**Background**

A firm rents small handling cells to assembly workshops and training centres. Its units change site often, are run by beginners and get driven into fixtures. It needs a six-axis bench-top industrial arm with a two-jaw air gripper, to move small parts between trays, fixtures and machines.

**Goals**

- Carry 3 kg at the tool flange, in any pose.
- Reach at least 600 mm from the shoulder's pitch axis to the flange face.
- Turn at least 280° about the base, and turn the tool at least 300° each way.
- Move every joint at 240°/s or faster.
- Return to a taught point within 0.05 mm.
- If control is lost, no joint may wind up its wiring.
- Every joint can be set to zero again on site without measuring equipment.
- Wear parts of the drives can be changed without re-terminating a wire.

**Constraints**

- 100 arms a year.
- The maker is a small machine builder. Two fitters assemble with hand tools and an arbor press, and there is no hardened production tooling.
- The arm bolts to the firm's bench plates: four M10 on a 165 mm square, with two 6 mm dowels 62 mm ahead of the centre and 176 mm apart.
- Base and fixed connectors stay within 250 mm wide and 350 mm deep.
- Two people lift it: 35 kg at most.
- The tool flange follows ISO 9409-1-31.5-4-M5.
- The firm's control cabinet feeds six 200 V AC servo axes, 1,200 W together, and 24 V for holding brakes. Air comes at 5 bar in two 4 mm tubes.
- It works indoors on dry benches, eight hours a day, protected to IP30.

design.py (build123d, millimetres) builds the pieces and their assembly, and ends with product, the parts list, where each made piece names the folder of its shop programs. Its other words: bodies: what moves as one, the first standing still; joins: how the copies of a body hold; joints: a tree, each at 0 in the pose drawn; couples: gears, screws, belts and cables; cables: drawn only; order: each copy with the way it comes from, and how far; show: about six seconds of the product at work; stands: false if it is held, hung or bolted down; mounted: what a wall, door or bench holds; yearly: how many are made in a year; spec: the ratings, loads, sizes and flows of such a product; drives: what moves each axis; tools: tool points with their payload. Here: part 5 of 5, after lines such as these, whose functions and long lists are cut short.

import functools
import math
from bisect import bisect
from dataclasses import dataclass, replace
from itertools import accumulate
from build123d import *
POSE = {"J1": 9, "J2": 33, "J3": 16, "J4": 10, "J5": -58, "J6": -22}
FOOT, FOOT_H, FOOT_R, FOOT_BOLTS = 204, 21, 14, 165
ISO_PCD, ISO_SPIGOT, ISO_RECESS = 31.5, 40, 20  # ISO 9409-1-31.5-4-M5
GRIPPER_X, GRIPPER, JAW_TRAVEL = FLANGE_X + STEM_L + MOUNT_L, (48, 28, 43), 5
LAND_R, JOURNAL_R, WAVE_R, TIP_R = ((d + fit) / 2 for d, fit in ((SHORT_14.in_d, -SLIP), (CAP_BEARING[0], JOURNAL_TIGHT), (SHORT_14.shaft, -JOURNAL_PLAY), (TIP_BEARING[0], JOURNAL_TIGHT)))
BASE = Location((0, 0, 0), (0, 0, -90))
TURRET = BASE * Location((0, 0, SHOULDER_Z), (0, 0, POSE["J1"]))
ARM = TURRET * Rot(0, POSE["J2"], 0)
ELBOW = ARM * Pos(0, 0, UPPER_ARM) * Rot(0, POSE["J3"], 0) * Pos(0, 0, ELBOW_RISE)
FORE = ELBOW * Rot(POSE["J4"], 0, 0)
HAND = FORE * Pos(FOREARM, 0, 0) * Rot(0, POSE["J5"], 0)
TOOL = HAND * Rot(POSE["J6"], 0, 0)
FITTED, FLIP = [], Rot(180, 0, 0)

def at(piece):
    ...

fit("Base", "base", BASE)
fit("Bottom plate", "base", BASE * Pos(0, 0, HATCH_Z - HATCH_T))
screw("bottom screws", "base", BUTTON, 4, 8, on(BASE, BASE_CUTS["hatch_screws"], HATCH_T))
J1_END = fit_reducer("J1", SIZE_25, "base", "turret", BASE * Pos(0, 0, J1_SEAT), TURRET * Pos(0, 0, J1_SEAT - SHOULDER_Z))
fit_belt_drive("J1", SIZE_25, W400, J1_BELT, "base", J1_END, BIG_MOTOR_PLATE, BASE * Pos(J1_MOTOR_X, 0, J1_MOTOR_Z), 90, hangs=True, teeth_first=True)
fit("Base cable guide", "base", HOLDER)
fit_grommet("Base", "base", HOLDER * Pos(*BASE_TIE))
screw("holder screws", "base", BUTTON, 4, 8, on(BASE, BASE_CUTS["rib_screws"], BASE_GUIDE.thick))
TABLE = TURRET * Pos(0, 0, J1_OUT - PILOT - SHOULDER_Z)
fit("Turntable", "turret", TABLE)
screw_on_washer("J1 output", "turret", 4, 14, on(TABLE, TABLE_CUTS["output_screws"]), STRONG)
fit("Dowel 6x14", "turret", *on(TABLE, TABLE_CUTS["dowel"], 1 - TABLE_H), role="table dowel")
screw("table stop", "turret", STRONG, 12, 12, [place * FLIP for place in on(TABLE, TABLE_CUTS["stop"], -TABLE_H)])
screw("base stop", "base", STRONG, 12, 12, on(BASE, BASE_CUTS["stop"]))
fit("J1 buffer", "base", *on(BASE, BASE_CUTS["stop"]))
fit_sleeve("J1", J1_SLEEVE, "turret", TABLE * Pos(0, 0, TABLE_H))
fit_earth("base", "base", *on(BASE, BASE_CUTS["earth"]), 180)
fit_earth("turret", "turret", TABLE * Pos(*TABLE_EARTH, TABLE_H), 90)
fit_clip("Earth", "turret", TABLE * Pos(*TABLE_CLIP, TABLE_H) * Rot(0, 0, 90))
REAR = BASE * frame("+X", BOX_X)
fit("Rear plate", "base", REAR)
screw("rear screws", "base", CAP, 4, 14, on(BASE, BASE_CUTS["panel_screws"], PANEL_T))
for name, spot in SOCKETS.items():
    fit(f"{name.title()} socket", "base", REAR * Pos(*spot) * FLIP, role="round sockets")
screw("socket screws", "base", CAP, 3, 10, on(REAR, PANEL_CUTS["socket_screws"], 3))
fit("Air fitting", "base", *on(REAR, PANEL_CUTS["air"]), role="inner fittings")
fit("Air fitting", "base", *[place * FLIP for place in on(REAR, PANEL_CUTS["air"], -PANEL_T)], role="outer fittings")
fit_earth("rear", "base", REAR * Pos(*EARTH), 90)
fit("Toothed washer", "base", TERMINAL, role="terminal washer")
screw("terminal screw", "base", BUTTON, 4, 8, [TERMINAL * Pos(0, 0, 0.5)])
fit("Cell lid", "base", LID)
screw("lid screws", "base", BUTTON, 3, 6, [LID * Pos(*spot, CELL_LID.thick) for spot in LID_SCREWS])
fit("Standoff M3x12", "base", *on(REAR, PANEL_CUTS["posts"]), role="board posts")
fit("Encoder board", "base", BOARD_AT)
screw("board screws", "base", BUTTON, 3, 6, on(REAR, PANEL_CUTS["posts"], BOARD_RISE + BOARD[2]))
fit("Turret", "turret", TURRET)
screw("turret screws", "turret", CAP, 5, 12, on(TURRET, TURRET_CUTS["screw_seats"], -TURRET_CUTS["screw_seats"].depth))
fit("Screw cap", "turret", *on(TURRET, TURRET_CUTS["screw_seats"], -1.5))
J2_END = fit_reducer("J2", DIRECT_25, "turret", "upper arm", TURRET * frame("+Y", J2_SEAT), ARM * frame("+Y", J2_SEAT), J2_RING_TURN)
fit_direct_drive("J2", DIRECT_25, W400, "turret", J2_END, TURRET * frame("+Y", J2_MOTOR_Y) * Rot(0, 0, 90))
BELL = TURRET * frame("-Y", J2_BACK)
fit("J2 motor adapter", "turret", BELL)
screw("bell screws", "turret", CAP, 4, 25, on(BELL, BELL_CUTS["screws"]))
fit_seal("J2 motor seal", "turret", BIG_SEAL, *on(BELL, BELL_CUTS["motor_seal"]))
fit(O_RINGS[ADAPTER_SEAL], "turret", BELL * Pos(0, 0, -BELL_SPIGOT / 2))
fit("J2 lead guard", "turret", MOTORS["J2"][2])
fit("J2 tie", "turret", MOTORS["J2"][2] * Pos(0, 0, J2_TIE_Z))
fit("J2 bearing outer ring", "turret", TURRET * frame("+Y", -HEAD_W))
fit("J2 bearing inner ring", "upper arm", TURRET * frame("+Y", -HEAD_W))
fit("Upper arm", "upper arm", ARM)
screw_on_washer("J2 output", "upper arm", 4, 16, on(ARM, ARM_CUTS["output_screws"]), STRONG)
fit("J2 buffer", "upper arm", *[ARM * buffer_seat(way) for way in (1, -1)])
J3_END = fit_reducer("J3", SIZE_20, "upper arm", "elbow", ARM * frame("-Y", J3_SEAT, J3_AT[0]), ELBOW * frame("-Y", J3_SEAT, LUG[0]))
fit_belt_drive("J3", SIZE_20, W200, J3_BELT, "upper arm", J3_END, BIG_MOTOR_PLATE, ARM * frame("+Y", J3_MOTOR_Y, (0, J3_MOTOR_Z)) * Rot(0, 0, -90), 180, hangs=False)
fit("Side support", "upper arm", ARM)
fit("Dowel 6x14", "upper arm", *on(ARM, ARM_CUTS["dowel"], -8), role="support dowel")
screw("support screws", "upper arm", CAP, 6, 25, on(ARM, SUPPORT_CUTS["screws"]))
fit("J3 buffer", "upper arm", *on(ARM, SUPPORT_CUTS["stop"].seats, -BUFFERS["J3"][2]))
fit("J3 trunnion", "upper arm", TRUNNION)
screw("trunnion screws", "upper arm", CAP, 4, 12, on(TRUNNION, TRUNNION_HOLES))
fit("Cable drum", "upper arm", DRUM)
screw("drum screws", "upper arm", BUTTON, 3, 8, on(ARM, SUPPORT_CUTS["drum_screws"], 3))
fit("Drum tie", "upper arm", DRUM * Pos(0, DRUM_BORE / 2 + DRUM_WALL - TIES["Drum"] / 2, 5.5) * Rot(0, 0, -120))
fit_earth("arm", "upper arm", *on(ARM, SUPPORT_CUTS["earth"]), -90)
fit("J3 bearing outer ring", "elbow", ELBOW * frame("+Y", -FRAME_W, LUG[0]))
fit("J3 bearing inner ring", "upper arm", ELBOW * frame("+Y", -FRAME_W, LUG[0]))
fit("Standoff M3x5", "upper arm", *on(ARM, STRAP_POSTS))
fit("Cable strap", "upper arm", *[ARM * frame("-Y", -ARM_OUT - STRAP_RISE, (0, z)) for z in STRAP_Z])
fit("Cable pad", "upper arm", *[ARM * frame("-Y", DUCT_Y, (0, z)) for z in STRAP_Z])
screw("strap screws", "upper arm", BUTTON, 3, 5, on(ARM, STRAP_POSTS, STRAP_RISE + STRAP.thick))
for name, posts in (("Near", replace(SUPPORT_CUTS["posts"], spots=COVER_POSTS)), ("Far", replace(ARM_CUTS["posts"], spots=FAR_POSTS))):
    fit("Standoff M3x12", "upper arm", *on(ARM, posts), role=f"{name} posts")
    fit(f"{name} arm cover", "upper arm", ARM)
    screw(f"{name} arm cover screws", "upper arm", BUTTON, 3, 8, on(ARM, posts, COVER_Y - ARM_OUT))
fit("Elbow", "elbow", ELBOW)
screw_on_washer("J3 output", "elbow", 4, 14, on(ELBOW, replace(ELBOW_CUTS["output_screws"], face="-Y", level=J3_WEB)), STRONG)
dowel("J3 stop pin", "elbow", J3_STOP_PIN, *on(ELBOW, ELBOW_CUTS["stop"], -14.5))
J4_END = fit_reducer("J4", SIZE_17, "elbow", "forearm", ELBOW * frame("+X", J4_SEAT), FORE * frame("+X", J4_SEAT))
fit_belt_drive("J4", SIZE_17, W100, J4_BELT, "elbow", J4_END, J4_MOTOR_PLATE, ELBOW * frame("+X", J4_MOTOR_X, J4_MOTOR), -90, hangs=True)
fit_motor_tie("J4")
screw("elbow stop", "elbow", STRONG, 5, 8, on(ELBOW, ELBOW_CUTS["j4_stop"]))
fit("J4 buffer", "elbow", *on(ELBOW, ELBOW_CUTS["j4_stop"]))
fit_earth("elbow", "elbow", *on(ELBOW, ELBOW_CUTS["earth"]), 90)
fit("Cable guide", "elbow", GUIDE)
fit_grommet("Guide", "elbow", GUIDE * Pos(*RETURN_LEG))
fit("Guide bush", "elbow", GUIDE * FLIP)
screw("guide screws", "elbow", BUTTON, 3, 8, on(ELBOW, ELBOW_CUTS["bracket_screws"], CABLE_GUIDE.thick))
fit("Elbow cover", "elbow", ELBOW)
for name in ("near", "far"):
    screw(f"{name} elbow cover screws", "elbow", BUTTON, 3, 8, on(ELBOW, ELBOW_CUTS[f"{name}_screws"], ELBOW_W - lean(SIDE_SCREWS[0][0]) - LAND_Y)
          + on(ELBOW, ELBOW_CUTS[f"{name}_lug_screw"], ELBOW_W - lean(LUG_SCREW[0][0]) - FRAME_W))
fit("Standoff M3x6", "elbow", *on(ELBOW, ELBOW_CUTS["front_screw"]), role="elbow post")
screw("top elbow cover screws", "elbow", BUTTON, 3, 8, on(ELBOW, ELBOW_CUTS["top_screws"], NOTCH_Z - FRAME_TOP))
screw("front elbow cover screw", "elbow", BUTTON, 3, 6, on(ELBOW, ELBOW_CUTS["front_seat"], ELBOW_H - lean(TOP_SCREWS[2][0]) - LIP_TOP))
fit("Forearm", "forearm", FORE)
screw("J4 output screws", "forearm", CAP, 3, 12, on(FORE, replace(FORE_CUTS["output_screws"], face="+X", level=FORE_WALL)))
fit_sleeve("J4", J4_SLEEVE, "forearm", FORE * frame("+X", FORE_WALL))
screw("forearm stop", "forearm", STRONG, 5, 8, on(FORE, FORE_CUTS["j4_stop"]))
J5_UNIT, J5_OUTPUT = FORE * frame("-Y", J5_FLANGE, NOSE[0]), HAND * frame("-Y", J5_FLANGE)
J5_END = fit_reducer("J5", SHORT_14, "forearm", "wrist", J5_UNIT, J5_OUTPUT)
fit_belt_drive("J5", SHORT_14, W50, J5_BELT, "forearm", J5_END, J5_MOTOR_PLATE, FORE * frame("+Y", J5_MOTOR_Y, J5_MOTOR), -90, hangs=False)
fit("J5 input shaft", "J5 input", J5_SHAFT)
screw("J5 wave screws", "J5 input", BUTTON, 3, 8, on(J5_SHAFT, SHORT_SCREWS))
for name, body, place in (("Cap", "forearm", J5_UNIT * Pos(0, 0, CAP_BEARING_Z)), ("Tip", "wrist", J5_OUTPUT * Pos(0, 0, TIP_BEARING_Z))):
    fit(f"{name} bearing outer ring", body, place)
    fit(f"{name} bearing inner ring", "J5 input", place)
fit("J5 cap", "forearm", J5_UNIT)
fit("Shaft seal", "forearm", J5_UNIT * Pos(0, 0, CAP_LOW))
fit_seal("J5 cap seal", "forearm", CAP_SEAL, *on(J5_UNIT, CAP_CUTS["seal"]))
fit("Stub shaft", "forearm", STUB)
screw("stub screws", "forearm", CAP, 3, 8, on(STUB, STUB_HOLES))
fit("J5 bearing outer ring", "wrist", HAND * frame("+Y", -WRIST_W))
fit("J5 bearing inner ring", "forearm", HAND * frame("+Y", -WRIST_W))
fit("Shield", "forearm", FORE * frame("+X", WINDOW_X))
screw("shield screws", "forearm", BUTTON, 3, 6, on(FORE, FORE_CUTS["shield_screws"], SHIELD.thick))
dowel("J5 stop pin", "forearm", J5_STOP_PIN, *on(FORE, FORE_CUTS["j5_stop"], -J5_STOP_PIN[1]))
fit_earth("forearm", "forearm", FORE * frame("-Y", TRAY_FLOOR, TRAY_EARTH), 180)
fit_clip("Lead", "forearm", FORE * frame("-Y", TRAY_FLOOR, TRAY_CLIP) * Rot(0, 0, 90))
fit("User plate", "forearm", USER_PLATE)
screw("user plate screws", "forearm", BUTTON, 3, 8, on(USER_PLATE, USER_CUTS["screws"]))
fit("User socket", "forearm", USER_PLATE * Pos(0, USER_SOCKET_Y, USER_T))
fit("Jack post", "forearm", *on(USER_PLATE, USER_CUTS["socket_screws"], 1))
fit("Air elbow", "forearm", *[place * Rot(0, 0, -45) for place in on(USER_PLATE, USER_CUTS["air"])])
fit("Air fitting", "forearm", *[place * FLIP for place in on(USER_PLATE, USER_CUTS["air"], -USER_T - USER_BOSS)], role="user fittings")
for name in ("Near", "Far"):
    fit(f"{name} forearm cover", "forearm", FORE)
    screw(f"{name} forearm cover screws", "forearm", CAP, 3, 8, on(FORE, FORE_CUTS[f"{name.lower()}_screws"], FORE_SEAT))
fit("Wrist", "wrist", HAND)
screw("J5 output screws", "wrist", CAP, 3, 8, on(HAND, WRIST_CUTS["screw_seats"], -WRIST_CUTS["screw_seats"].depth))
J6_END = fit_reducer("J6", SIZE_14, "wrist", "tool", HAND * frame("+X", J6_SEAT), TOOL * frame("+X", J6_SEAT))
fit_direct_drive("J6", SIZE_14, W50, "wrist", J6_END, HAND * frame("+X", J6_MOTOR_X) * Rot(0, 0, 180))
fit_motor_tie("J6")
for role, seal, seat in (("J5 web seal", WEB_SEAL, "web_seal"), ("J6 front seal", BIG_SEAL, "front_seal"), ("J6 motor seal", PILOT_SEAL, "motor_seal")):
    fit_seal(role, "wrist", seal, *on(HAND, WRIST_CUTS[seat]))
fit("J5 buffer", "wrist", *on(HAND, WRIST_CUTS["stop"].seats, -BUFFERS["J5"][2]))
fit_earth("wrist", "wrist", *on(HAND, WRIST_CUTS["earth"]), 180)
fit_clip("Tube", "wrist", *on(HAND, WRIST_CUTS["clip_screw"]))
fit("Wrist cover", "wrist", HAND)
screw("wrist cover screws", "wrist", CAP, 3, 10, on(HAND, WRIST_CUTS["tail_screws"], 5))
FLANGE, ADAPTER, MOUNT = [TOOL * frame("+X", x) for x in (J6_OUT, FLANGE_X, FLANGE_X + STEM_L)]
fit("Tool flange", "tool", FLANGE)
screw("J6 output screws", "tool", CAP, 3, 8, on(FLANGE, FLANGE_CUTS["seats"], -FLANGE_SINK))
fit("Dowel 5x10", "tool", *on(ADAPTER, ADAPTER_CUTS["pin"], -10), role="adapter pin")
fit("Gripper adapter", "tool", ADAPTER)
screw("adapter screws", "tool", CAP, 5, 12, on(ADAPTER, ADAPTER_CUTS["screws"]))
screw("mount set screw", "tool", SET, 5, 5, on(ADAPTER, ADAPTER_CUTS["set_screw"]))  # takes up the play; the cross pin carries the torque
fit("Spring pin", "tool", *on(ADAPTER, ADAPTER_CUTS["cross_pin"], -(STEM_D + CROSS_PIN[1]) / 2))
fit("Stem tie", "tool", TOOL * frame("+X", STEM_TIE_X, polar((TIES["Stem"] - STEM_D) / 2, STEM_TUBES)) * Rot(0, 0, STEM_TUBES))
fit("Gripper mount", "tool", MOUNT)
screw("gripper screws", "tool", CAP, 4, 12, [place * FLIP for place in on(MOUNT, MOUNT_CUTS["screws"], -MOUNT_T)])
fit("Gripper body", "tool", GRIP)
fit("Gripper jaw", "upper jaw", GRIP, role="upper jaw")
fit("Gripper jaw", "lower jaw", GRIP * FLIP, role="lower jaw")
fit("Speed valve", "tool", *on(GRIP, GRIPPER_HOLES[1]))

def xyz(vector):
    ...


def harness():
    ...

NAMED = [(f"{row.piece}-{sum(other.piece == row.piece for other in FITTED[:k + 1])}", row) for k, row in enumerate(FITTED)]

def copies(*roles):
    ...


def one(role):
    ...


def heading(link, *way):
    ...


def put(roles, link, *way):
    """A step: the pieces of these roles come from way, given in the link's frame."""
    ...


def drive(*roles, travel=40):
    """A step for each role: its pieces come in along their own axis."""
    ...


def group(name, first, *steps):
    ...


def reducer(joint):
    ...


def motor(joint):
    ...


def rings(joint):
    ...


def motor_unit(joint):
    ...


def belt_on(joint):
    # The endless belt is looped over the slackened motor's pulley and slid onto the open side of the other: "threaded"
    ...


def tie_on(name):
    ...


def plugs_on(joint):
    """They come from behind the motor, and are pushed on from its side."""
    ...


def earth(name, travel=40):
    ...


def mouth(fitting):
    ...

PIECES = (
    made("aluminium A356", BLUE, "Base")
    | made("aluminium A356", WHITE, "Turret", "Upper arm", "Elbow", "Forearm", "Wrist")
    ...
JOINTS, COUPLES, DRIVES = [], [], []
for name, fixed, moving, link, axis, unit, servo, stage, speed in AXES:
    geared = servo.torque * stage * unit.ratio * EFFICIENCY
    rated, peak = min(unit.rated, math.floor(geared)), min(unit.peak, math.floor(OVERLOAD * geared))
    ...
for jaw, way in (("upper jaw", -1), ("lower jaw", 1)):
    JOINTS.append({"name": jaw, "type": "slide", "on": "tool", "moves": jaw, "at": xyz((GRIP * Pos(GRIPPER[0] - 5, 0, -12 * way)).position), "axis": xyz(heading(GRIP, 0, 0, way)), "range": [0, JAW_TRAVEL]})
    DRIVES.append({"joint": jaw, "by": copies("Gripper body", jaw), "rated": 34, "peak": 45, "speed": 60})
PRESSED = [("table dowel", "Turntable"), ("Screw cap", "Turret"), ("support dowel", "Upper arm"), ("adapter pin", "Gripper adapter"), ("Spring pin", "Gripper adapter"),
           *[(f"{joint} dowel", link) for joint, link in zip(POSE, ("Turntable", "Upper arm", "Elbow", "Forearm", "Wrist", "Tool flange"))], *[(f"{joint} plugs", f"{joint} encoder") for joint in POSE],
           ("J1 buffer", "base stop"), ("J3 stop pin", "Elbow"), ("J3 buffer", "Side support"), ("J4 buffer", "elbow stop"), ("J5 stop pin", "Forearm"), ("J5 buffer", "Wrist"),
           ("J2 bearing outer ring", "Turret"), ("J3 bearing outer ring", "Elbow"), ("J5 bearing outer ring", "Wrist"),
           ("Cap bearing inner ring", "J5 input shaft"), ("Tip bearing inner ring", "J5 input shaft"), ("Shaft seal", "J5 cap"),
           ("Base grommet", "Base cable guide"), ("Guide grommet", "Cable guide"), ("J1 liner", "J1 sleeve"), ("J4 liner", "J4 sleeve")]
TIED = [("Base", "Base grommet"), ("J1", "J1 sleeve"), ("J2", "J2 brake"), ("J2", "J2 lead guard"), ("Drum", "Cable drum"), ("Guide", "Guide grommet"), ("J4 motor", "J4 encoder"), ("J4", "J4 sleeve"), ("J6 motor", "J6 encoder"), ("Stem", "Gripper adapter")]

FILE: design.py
# The harness is drawn through each joint as its link goes on, one plug at a time. For a new belt no plug is unpinned:
# the J1 belt passes over the unscrewed round sockets, and at J4 the liner is pulled and the leads are drawn back out of the sleeve.
# J2, J5 and J6 are packed with grease as they are closed. The J2 motor comes out, with its adapter and wave generator, once cover, drum and guard are off.
ORDER = [
    {"put": copies("Base")},

    put(reducer("J1"), BASE, 0, 0, 60), *drive("J1 reducer screws", "base stop", "J1 buffer"),
    put("J1 pulley", BASE, 0, 0, -170), *drive("J1 input screws", travel=170),
    motor_unit("J1"), put("@J1 motor unit", BASE, 0, 0, -170), belt_on("J1"), *drive("J1 plate washers", "J1 plate screws", travel=160), plugs_on("J1"),
    *earth("base", 90), group("holder", ["Base cable guide"], *drive("Base grommet")), put("@holder", BASE, 0, 0, -90), *drive("holder screws", travel=90),
    group("table", ["Turntable"], put("table dowel", TABLE, 0, 0, 20), *drive("table stop"), put("J1 sleeve", TABLE, 0, 0, 90), *drive("J1 sleeve screws")),
    put("@table", BASE, 0, 0, 90), *drive("J1 dowel", "J1 output washers", "J1 output screws"), *earth("turret"), *drive("Earth clip", "Earth clip screw"), tie_on("Base"), *drive("J1 liner"), tie_on("J1"),
    put("Turret", BASE, 0, 0, 40), *drive("turret screws", "Screw cap"),
    put(reducer("J2")[:2], TURRET, 0, 80, 0), *drive("J2 reducer screws"), put(rings("J2"), TURRET, 0, -30, 0),
    group("arm", ["Upper arm"], *[put(name, place, 0, 0, 30) for name, place in zip(copies("J2 buffer"), at("J2 buffer"))], put("support dowel", ARM, 0, -20, 0),
          put(reducer("J3"), ARM, 0, -110, 0), *drive("J3 reducer screws"), *drive("J3 pulley", "J3 input screws")),
    put("@arm", ARM, 0, 140, 0), *drive("J2 dowel", "J2 output washers", "J2 output screws"),
    motor_unit("J3"), put("@J3 motor unit", ARM, 0, 150, 0), belt_on("J3"), *drive("J3 plate washers", "J3 plate screws"),
    group("J4 gear", reducer("J4"), *drive("J4 pulley", "J4 input screws")),
    motor_unit("J4"),
    group("elbow", ["Elbow"], put("J3 stop pin", ELBOW, 0, -20, 0), put("@J4 gear", ELBOW, 70, 0, 0), *drive("J4 reducer screws", "elbow stop", "J4 buffer"),
          put("@J4 motor unit", ELBOW, -90, 0, 0), belt_on("J4"), *drive("J4 plate washers", "J4 plate screws", travel=130)),
    put("@elbow", ELBOW, 0, -140, 0), *drive("J3 dowel", "J3 output washers", "J3 output screws", travel=90), put(rings("J3"), ELBOW, 0, -30, 0),
    group("support", ["Side support"], *drive("J3 buffer")), put("@support", ARM, 0, -100, 0), *drive("support screws"),
    put("J3 trunnion", ARM, 0, -40, 0), *drive("trunnion screws"),
    group("J2 motor unit", ["J2 motor adapter"], put("Adapter O-ring", BELL, 0, 0, -10), *drive("J2 motor seal"), put(motor("J2"), TURRET, 0, -50, 0),
          *drive("J2 motor screws", travel=140), *drive("J2 input", "J2 end screw")),
    put("@J2 motor unit", TURRET, 0, -130, 0), *drive("bell screws", travel=160), put("J2 lead guard", TURRET, 0, -140, 0),
    put("Cable drum", ARM, 0, -120, 0), *drive("drum screws", travel=60), *earth("arm"), plugs_on("J2"), tie_on("J2"), plugs_on("J3"), tie_on("Drum"),
    group("forearm", ["Forearm"], *drive("forearm stop")), put("@forearm", FORE, 30, 0, 0), *drive("J4 dowel", "J4 output screws", travel=240),
    put("J4 sleeve", FORE, 310, 0, 0), *drive("J4 sleeve screws", travel=240), put("Shield", FORE, 160, 0, 0), *drive("shield screws", travel=160),
    group("J5 shaft", ["J5 input shaft"], *drive("J5 input", "J5 wave screws"), put(rings("Cap"), J5_UNIT, 0, 0, -20), put(rings("Tip"), J5_UNIT, 0, 0, 20)),
    group("J5 lid", ["J5 cap"], put("Shaft seal", J5_UNIT, 0, 0, -10), *drive("J5 cap seal")),
    group("wrist", ["Wrist"], *drive("J5 buffer", "J5 web seal")), put("@wrist", FORE, 140, 0, 0), put(reducer("J5")[:2], FORE, 0, 50, 0),
    put("@J5 shaft", FORE, 0, 50, 0), put("@J5 lid", FORE, 0, 30, 0), *drive("J5 reducer screws"), *drive("J5 dowel", "J5 output screws", travel=100),
    put(rings("J5"), FORE, 0, -40, 0), put("Stub shaft", FORE, 0, -40, 0), *drive("stub screws", "J5 stop pin"),
    *drive("J6 motor seal", travel=90), put(motor("J6"), HAND, -140, 0, 0), *drive("J6 motor screws", travel=130),
    *drive("J6 input", "J6 end screw", "J6 front seal", travel=70), put(reducer("J6")[:2], HAND, 60, 0, 0), *drive("J6 reducer screws"),
    plugs_on("J6"), tie_on("J6 motor"), *earth("wrist"), put("Wrist cover", HAND, -70, 0, 0), *drive("wrist cover screws", travel=60),
    *drive("J5 pulley", "J5 input screws"), motor_unit("J5"), put("@J5 motor unit", FORE, 0, 130, 0), belt_on("J5"), *drive("J5 plate washers", "J5 plate screws"),
    plugs_on("J5"), *drive("J4 liner", travel=15), tie_on("J4"), *earth("forearm"), *drive("Lead clip", "Lead clip screw"),
    group("user panel", ["User plate"], *drive("user fittings", "User socket", "Jack post")),
    put("@user panel", FORE, 0, 0, 40), *drive("user plate screws", "Air elbow"),
    group("guide", ["Cable guide"], *drive("Guide grommet", "Guide bush")), put("@guide", ELBOW, -70, 0, 0), *drive("guide screws"), *earth("elbow"), plugs_on("J4"), tie_on("J4 motor"), tie_on("Guide"),
    *drive("Cable pad", "Standoff M3x5", "Cable strap", "strap screws", "Near posts", "Far posts", "elbow post"),
    group("rear panel", ["Rear plate"], put("round sockets", REAR, 0, 0, 40), *drive("socket screws", "inner fittings", "outer fittings"), *earth("rear"),
          *drive("terminal washer", "terminal screw", "board posts", "Encoder board", "board screws", "Cell lid", "lid screws")),
    put("@rear panel", BASE, -40, 0, 0), *drive("rear screws"), put("Bottom plate", BASE, 0, 0, -20), *drive("bottom screws"),
    put("Near arm cover", ARM, 0, -80, 0), *drive("Near arm cover screws"), put("Far arm cover", ARM, 0, 30, 0), *drive("Far arm cover screws"),
    {"put": copies("Elbow cover"), "path": [xyz(heading(ELBOW, 0, 0, 25)), xyz(heading(ELBOW, -130, 0, 0)), xyz(heading(ELBOW, 0, 0, 120))]},
    *drive("near elbow cover screws", "far elbow cover screws", "top elbow cover screws", "front elbow cover screw"),
    put("Near forearm cover", FORE, 0, -30, 0), *drive("Near forearm cover screws"), put("Far forearm cover", FORE, 0, 30, 0), *drive("Far forearm cover screws"),
    *drive("Tool flange", "J6 dowel", "J6 output screws"),
    group("adapter", ["Gripper adapter"], *drive("adapter pin")), put("@adapter", TOOL, 30, 0, 0), *drive("adapter screws"),
    group("hand", ["Gripper body", "upper jaw", "lower jaw"], put("Gripper mount", TOOL, -30, 0, 0), *drive("gripper screws", "Speed valve")),
    put("@hand", TOOL, 30, 0, 0), *drive("Spring pin", "mount set screw", "Tube clip", "Tube clip screw"), tie_on("Stem"),
]

OPEN, SHUT = {"upper jaw": 0, "lower jaw": 0}, {"upper jaw": JAW_TRAVEL, "lower jaw": JAW_TRAVEL}
product = {
    "name": "Six-axis small industrial arm with air gripper",
    "yearly": 100,
    "pieces": PIECES,
    "bodies": {body: [name for name, row in NAMED if row.body == body] for body in dict.fromkeys(row.body for row in FITTED)},
    "joins": [[name, one(host), "press"] for role, host in PRESSED for name in copies(role)]
    + [[name, one("Side support"), "glue"] for name in copies("Cable pad")]
    + [[one("Guide bush"), one("Cable guide"), "snap"]]
    + [[tie, held, "tie"] for name, role in TIED for tie, held in zip(copies(f"{name} tie"), copies(role))],
    "joints": JOINTS,
    "couples": COUPLES,
    "drives": DRIVES,
    "tools": [{"on": one("Tool flange"), "at": xyz(ADAPTER.position), "payload_kg": 3}],
    # Supply. The controller stands in its own cabinet; all rails come in at the two round sockets of the rear plate.
    #   200 V three-phase from six servo drives, power socket (10 A a pin), one "power" lead a motor with U, V, W and earth:
    #     J1, J2 400 W, 2.6 A (7.8 for a second) and J3 200 W, 1.6 A (4.8): ETFE cores of 0.5 mm2; J4 100 W, 0.9 A (2.7) and J5, J6 50 W, 0.6 A (1.8): 0.25 mm2.
    #     A lead is loose fine-stranded cores in a braided screen and a woven sleeve, without a jacket, so that it bears the twist at the joints;
    #     the screens of the power leads end on the socket's shell.
    #   24 V, 1.8 A from the cabinet's brake outputs: a pair in each "power" lead; the brakes close without it.
    #   5 V, 0.6 A and six RS-485 pairs: signal socket, trunk cable, encoder board, one screened "encoder" lead a motor; the board takes the screens to the rear plate.
    #     The board fuses this rail; its 3.6 V cell, behind a resistor and a diode, keeps the turn counts while the cabinet is off.
    #   24 V user signals, nine cores of 0.5 A: signal socket, "user" lead, D-sub on the forearm.
    #   Air, 5 bar: "air" 1 and 2 to the user plate, and from its elbows two short tubes to the gripper; its valve is the installer's.
    #   Earth: a wire of 1.5 mm2 from the power socket's leading pin to the rear plate, and on across every joint to a lug on each link:
    #     3 m and 0.04 ohm to the wrist. A terminal outside takes a second lead for the drives' leakage.
    #   Each drive limits its motor's current and trips on overload; the stop button opens the cabinet's contactor, which cuts drives and brakes.
    "cables": harness(),
    "order": ORDER,
    "show": [
        {"move": {"J1": -45, "J2": 14, "J3": 8, "J4": -10, "J5": 77, "J6": 22}, "seconds": 1.3},
        {"move": SHUT, "seconds": 0.3},
        {"move": {"J2": -25, "J3": -30, "J5": 90}, "seconds": 0.9},
        {"move": {"J1": 65, "J4": 80, "J5": 10, "J6": 180}, "seconds": 1.3},
        {"move": {"J2": 14, "J3": 8, "J4": -10, "J5": 77, "J6": 112}, "seconds": 1.1},
        {"move": OPEN, "seconds": 0.3},
        {"move": dict.fromkeys(POSE, 0), "seconds": 1.2},
    ],
    "stands": False,
    "mounted": copies("Base"),
    "spec": {
        "grams": 27400,
        "volts": 200, "watts": 1200, "ip": 30,
        "mates": [[one("Base"), f"holes {FOOT_BOLTS}"], [one("Tool flange"), f"PCD {ISO_PCD}"]],
        "flows": [{"of": "air", "bar": 5, "in": mouth(outer), "out": mouth(inner), "bore": 2} for outer, inner in zip(copies("outer fittings"), copies("inner fittings"))],
    },
}
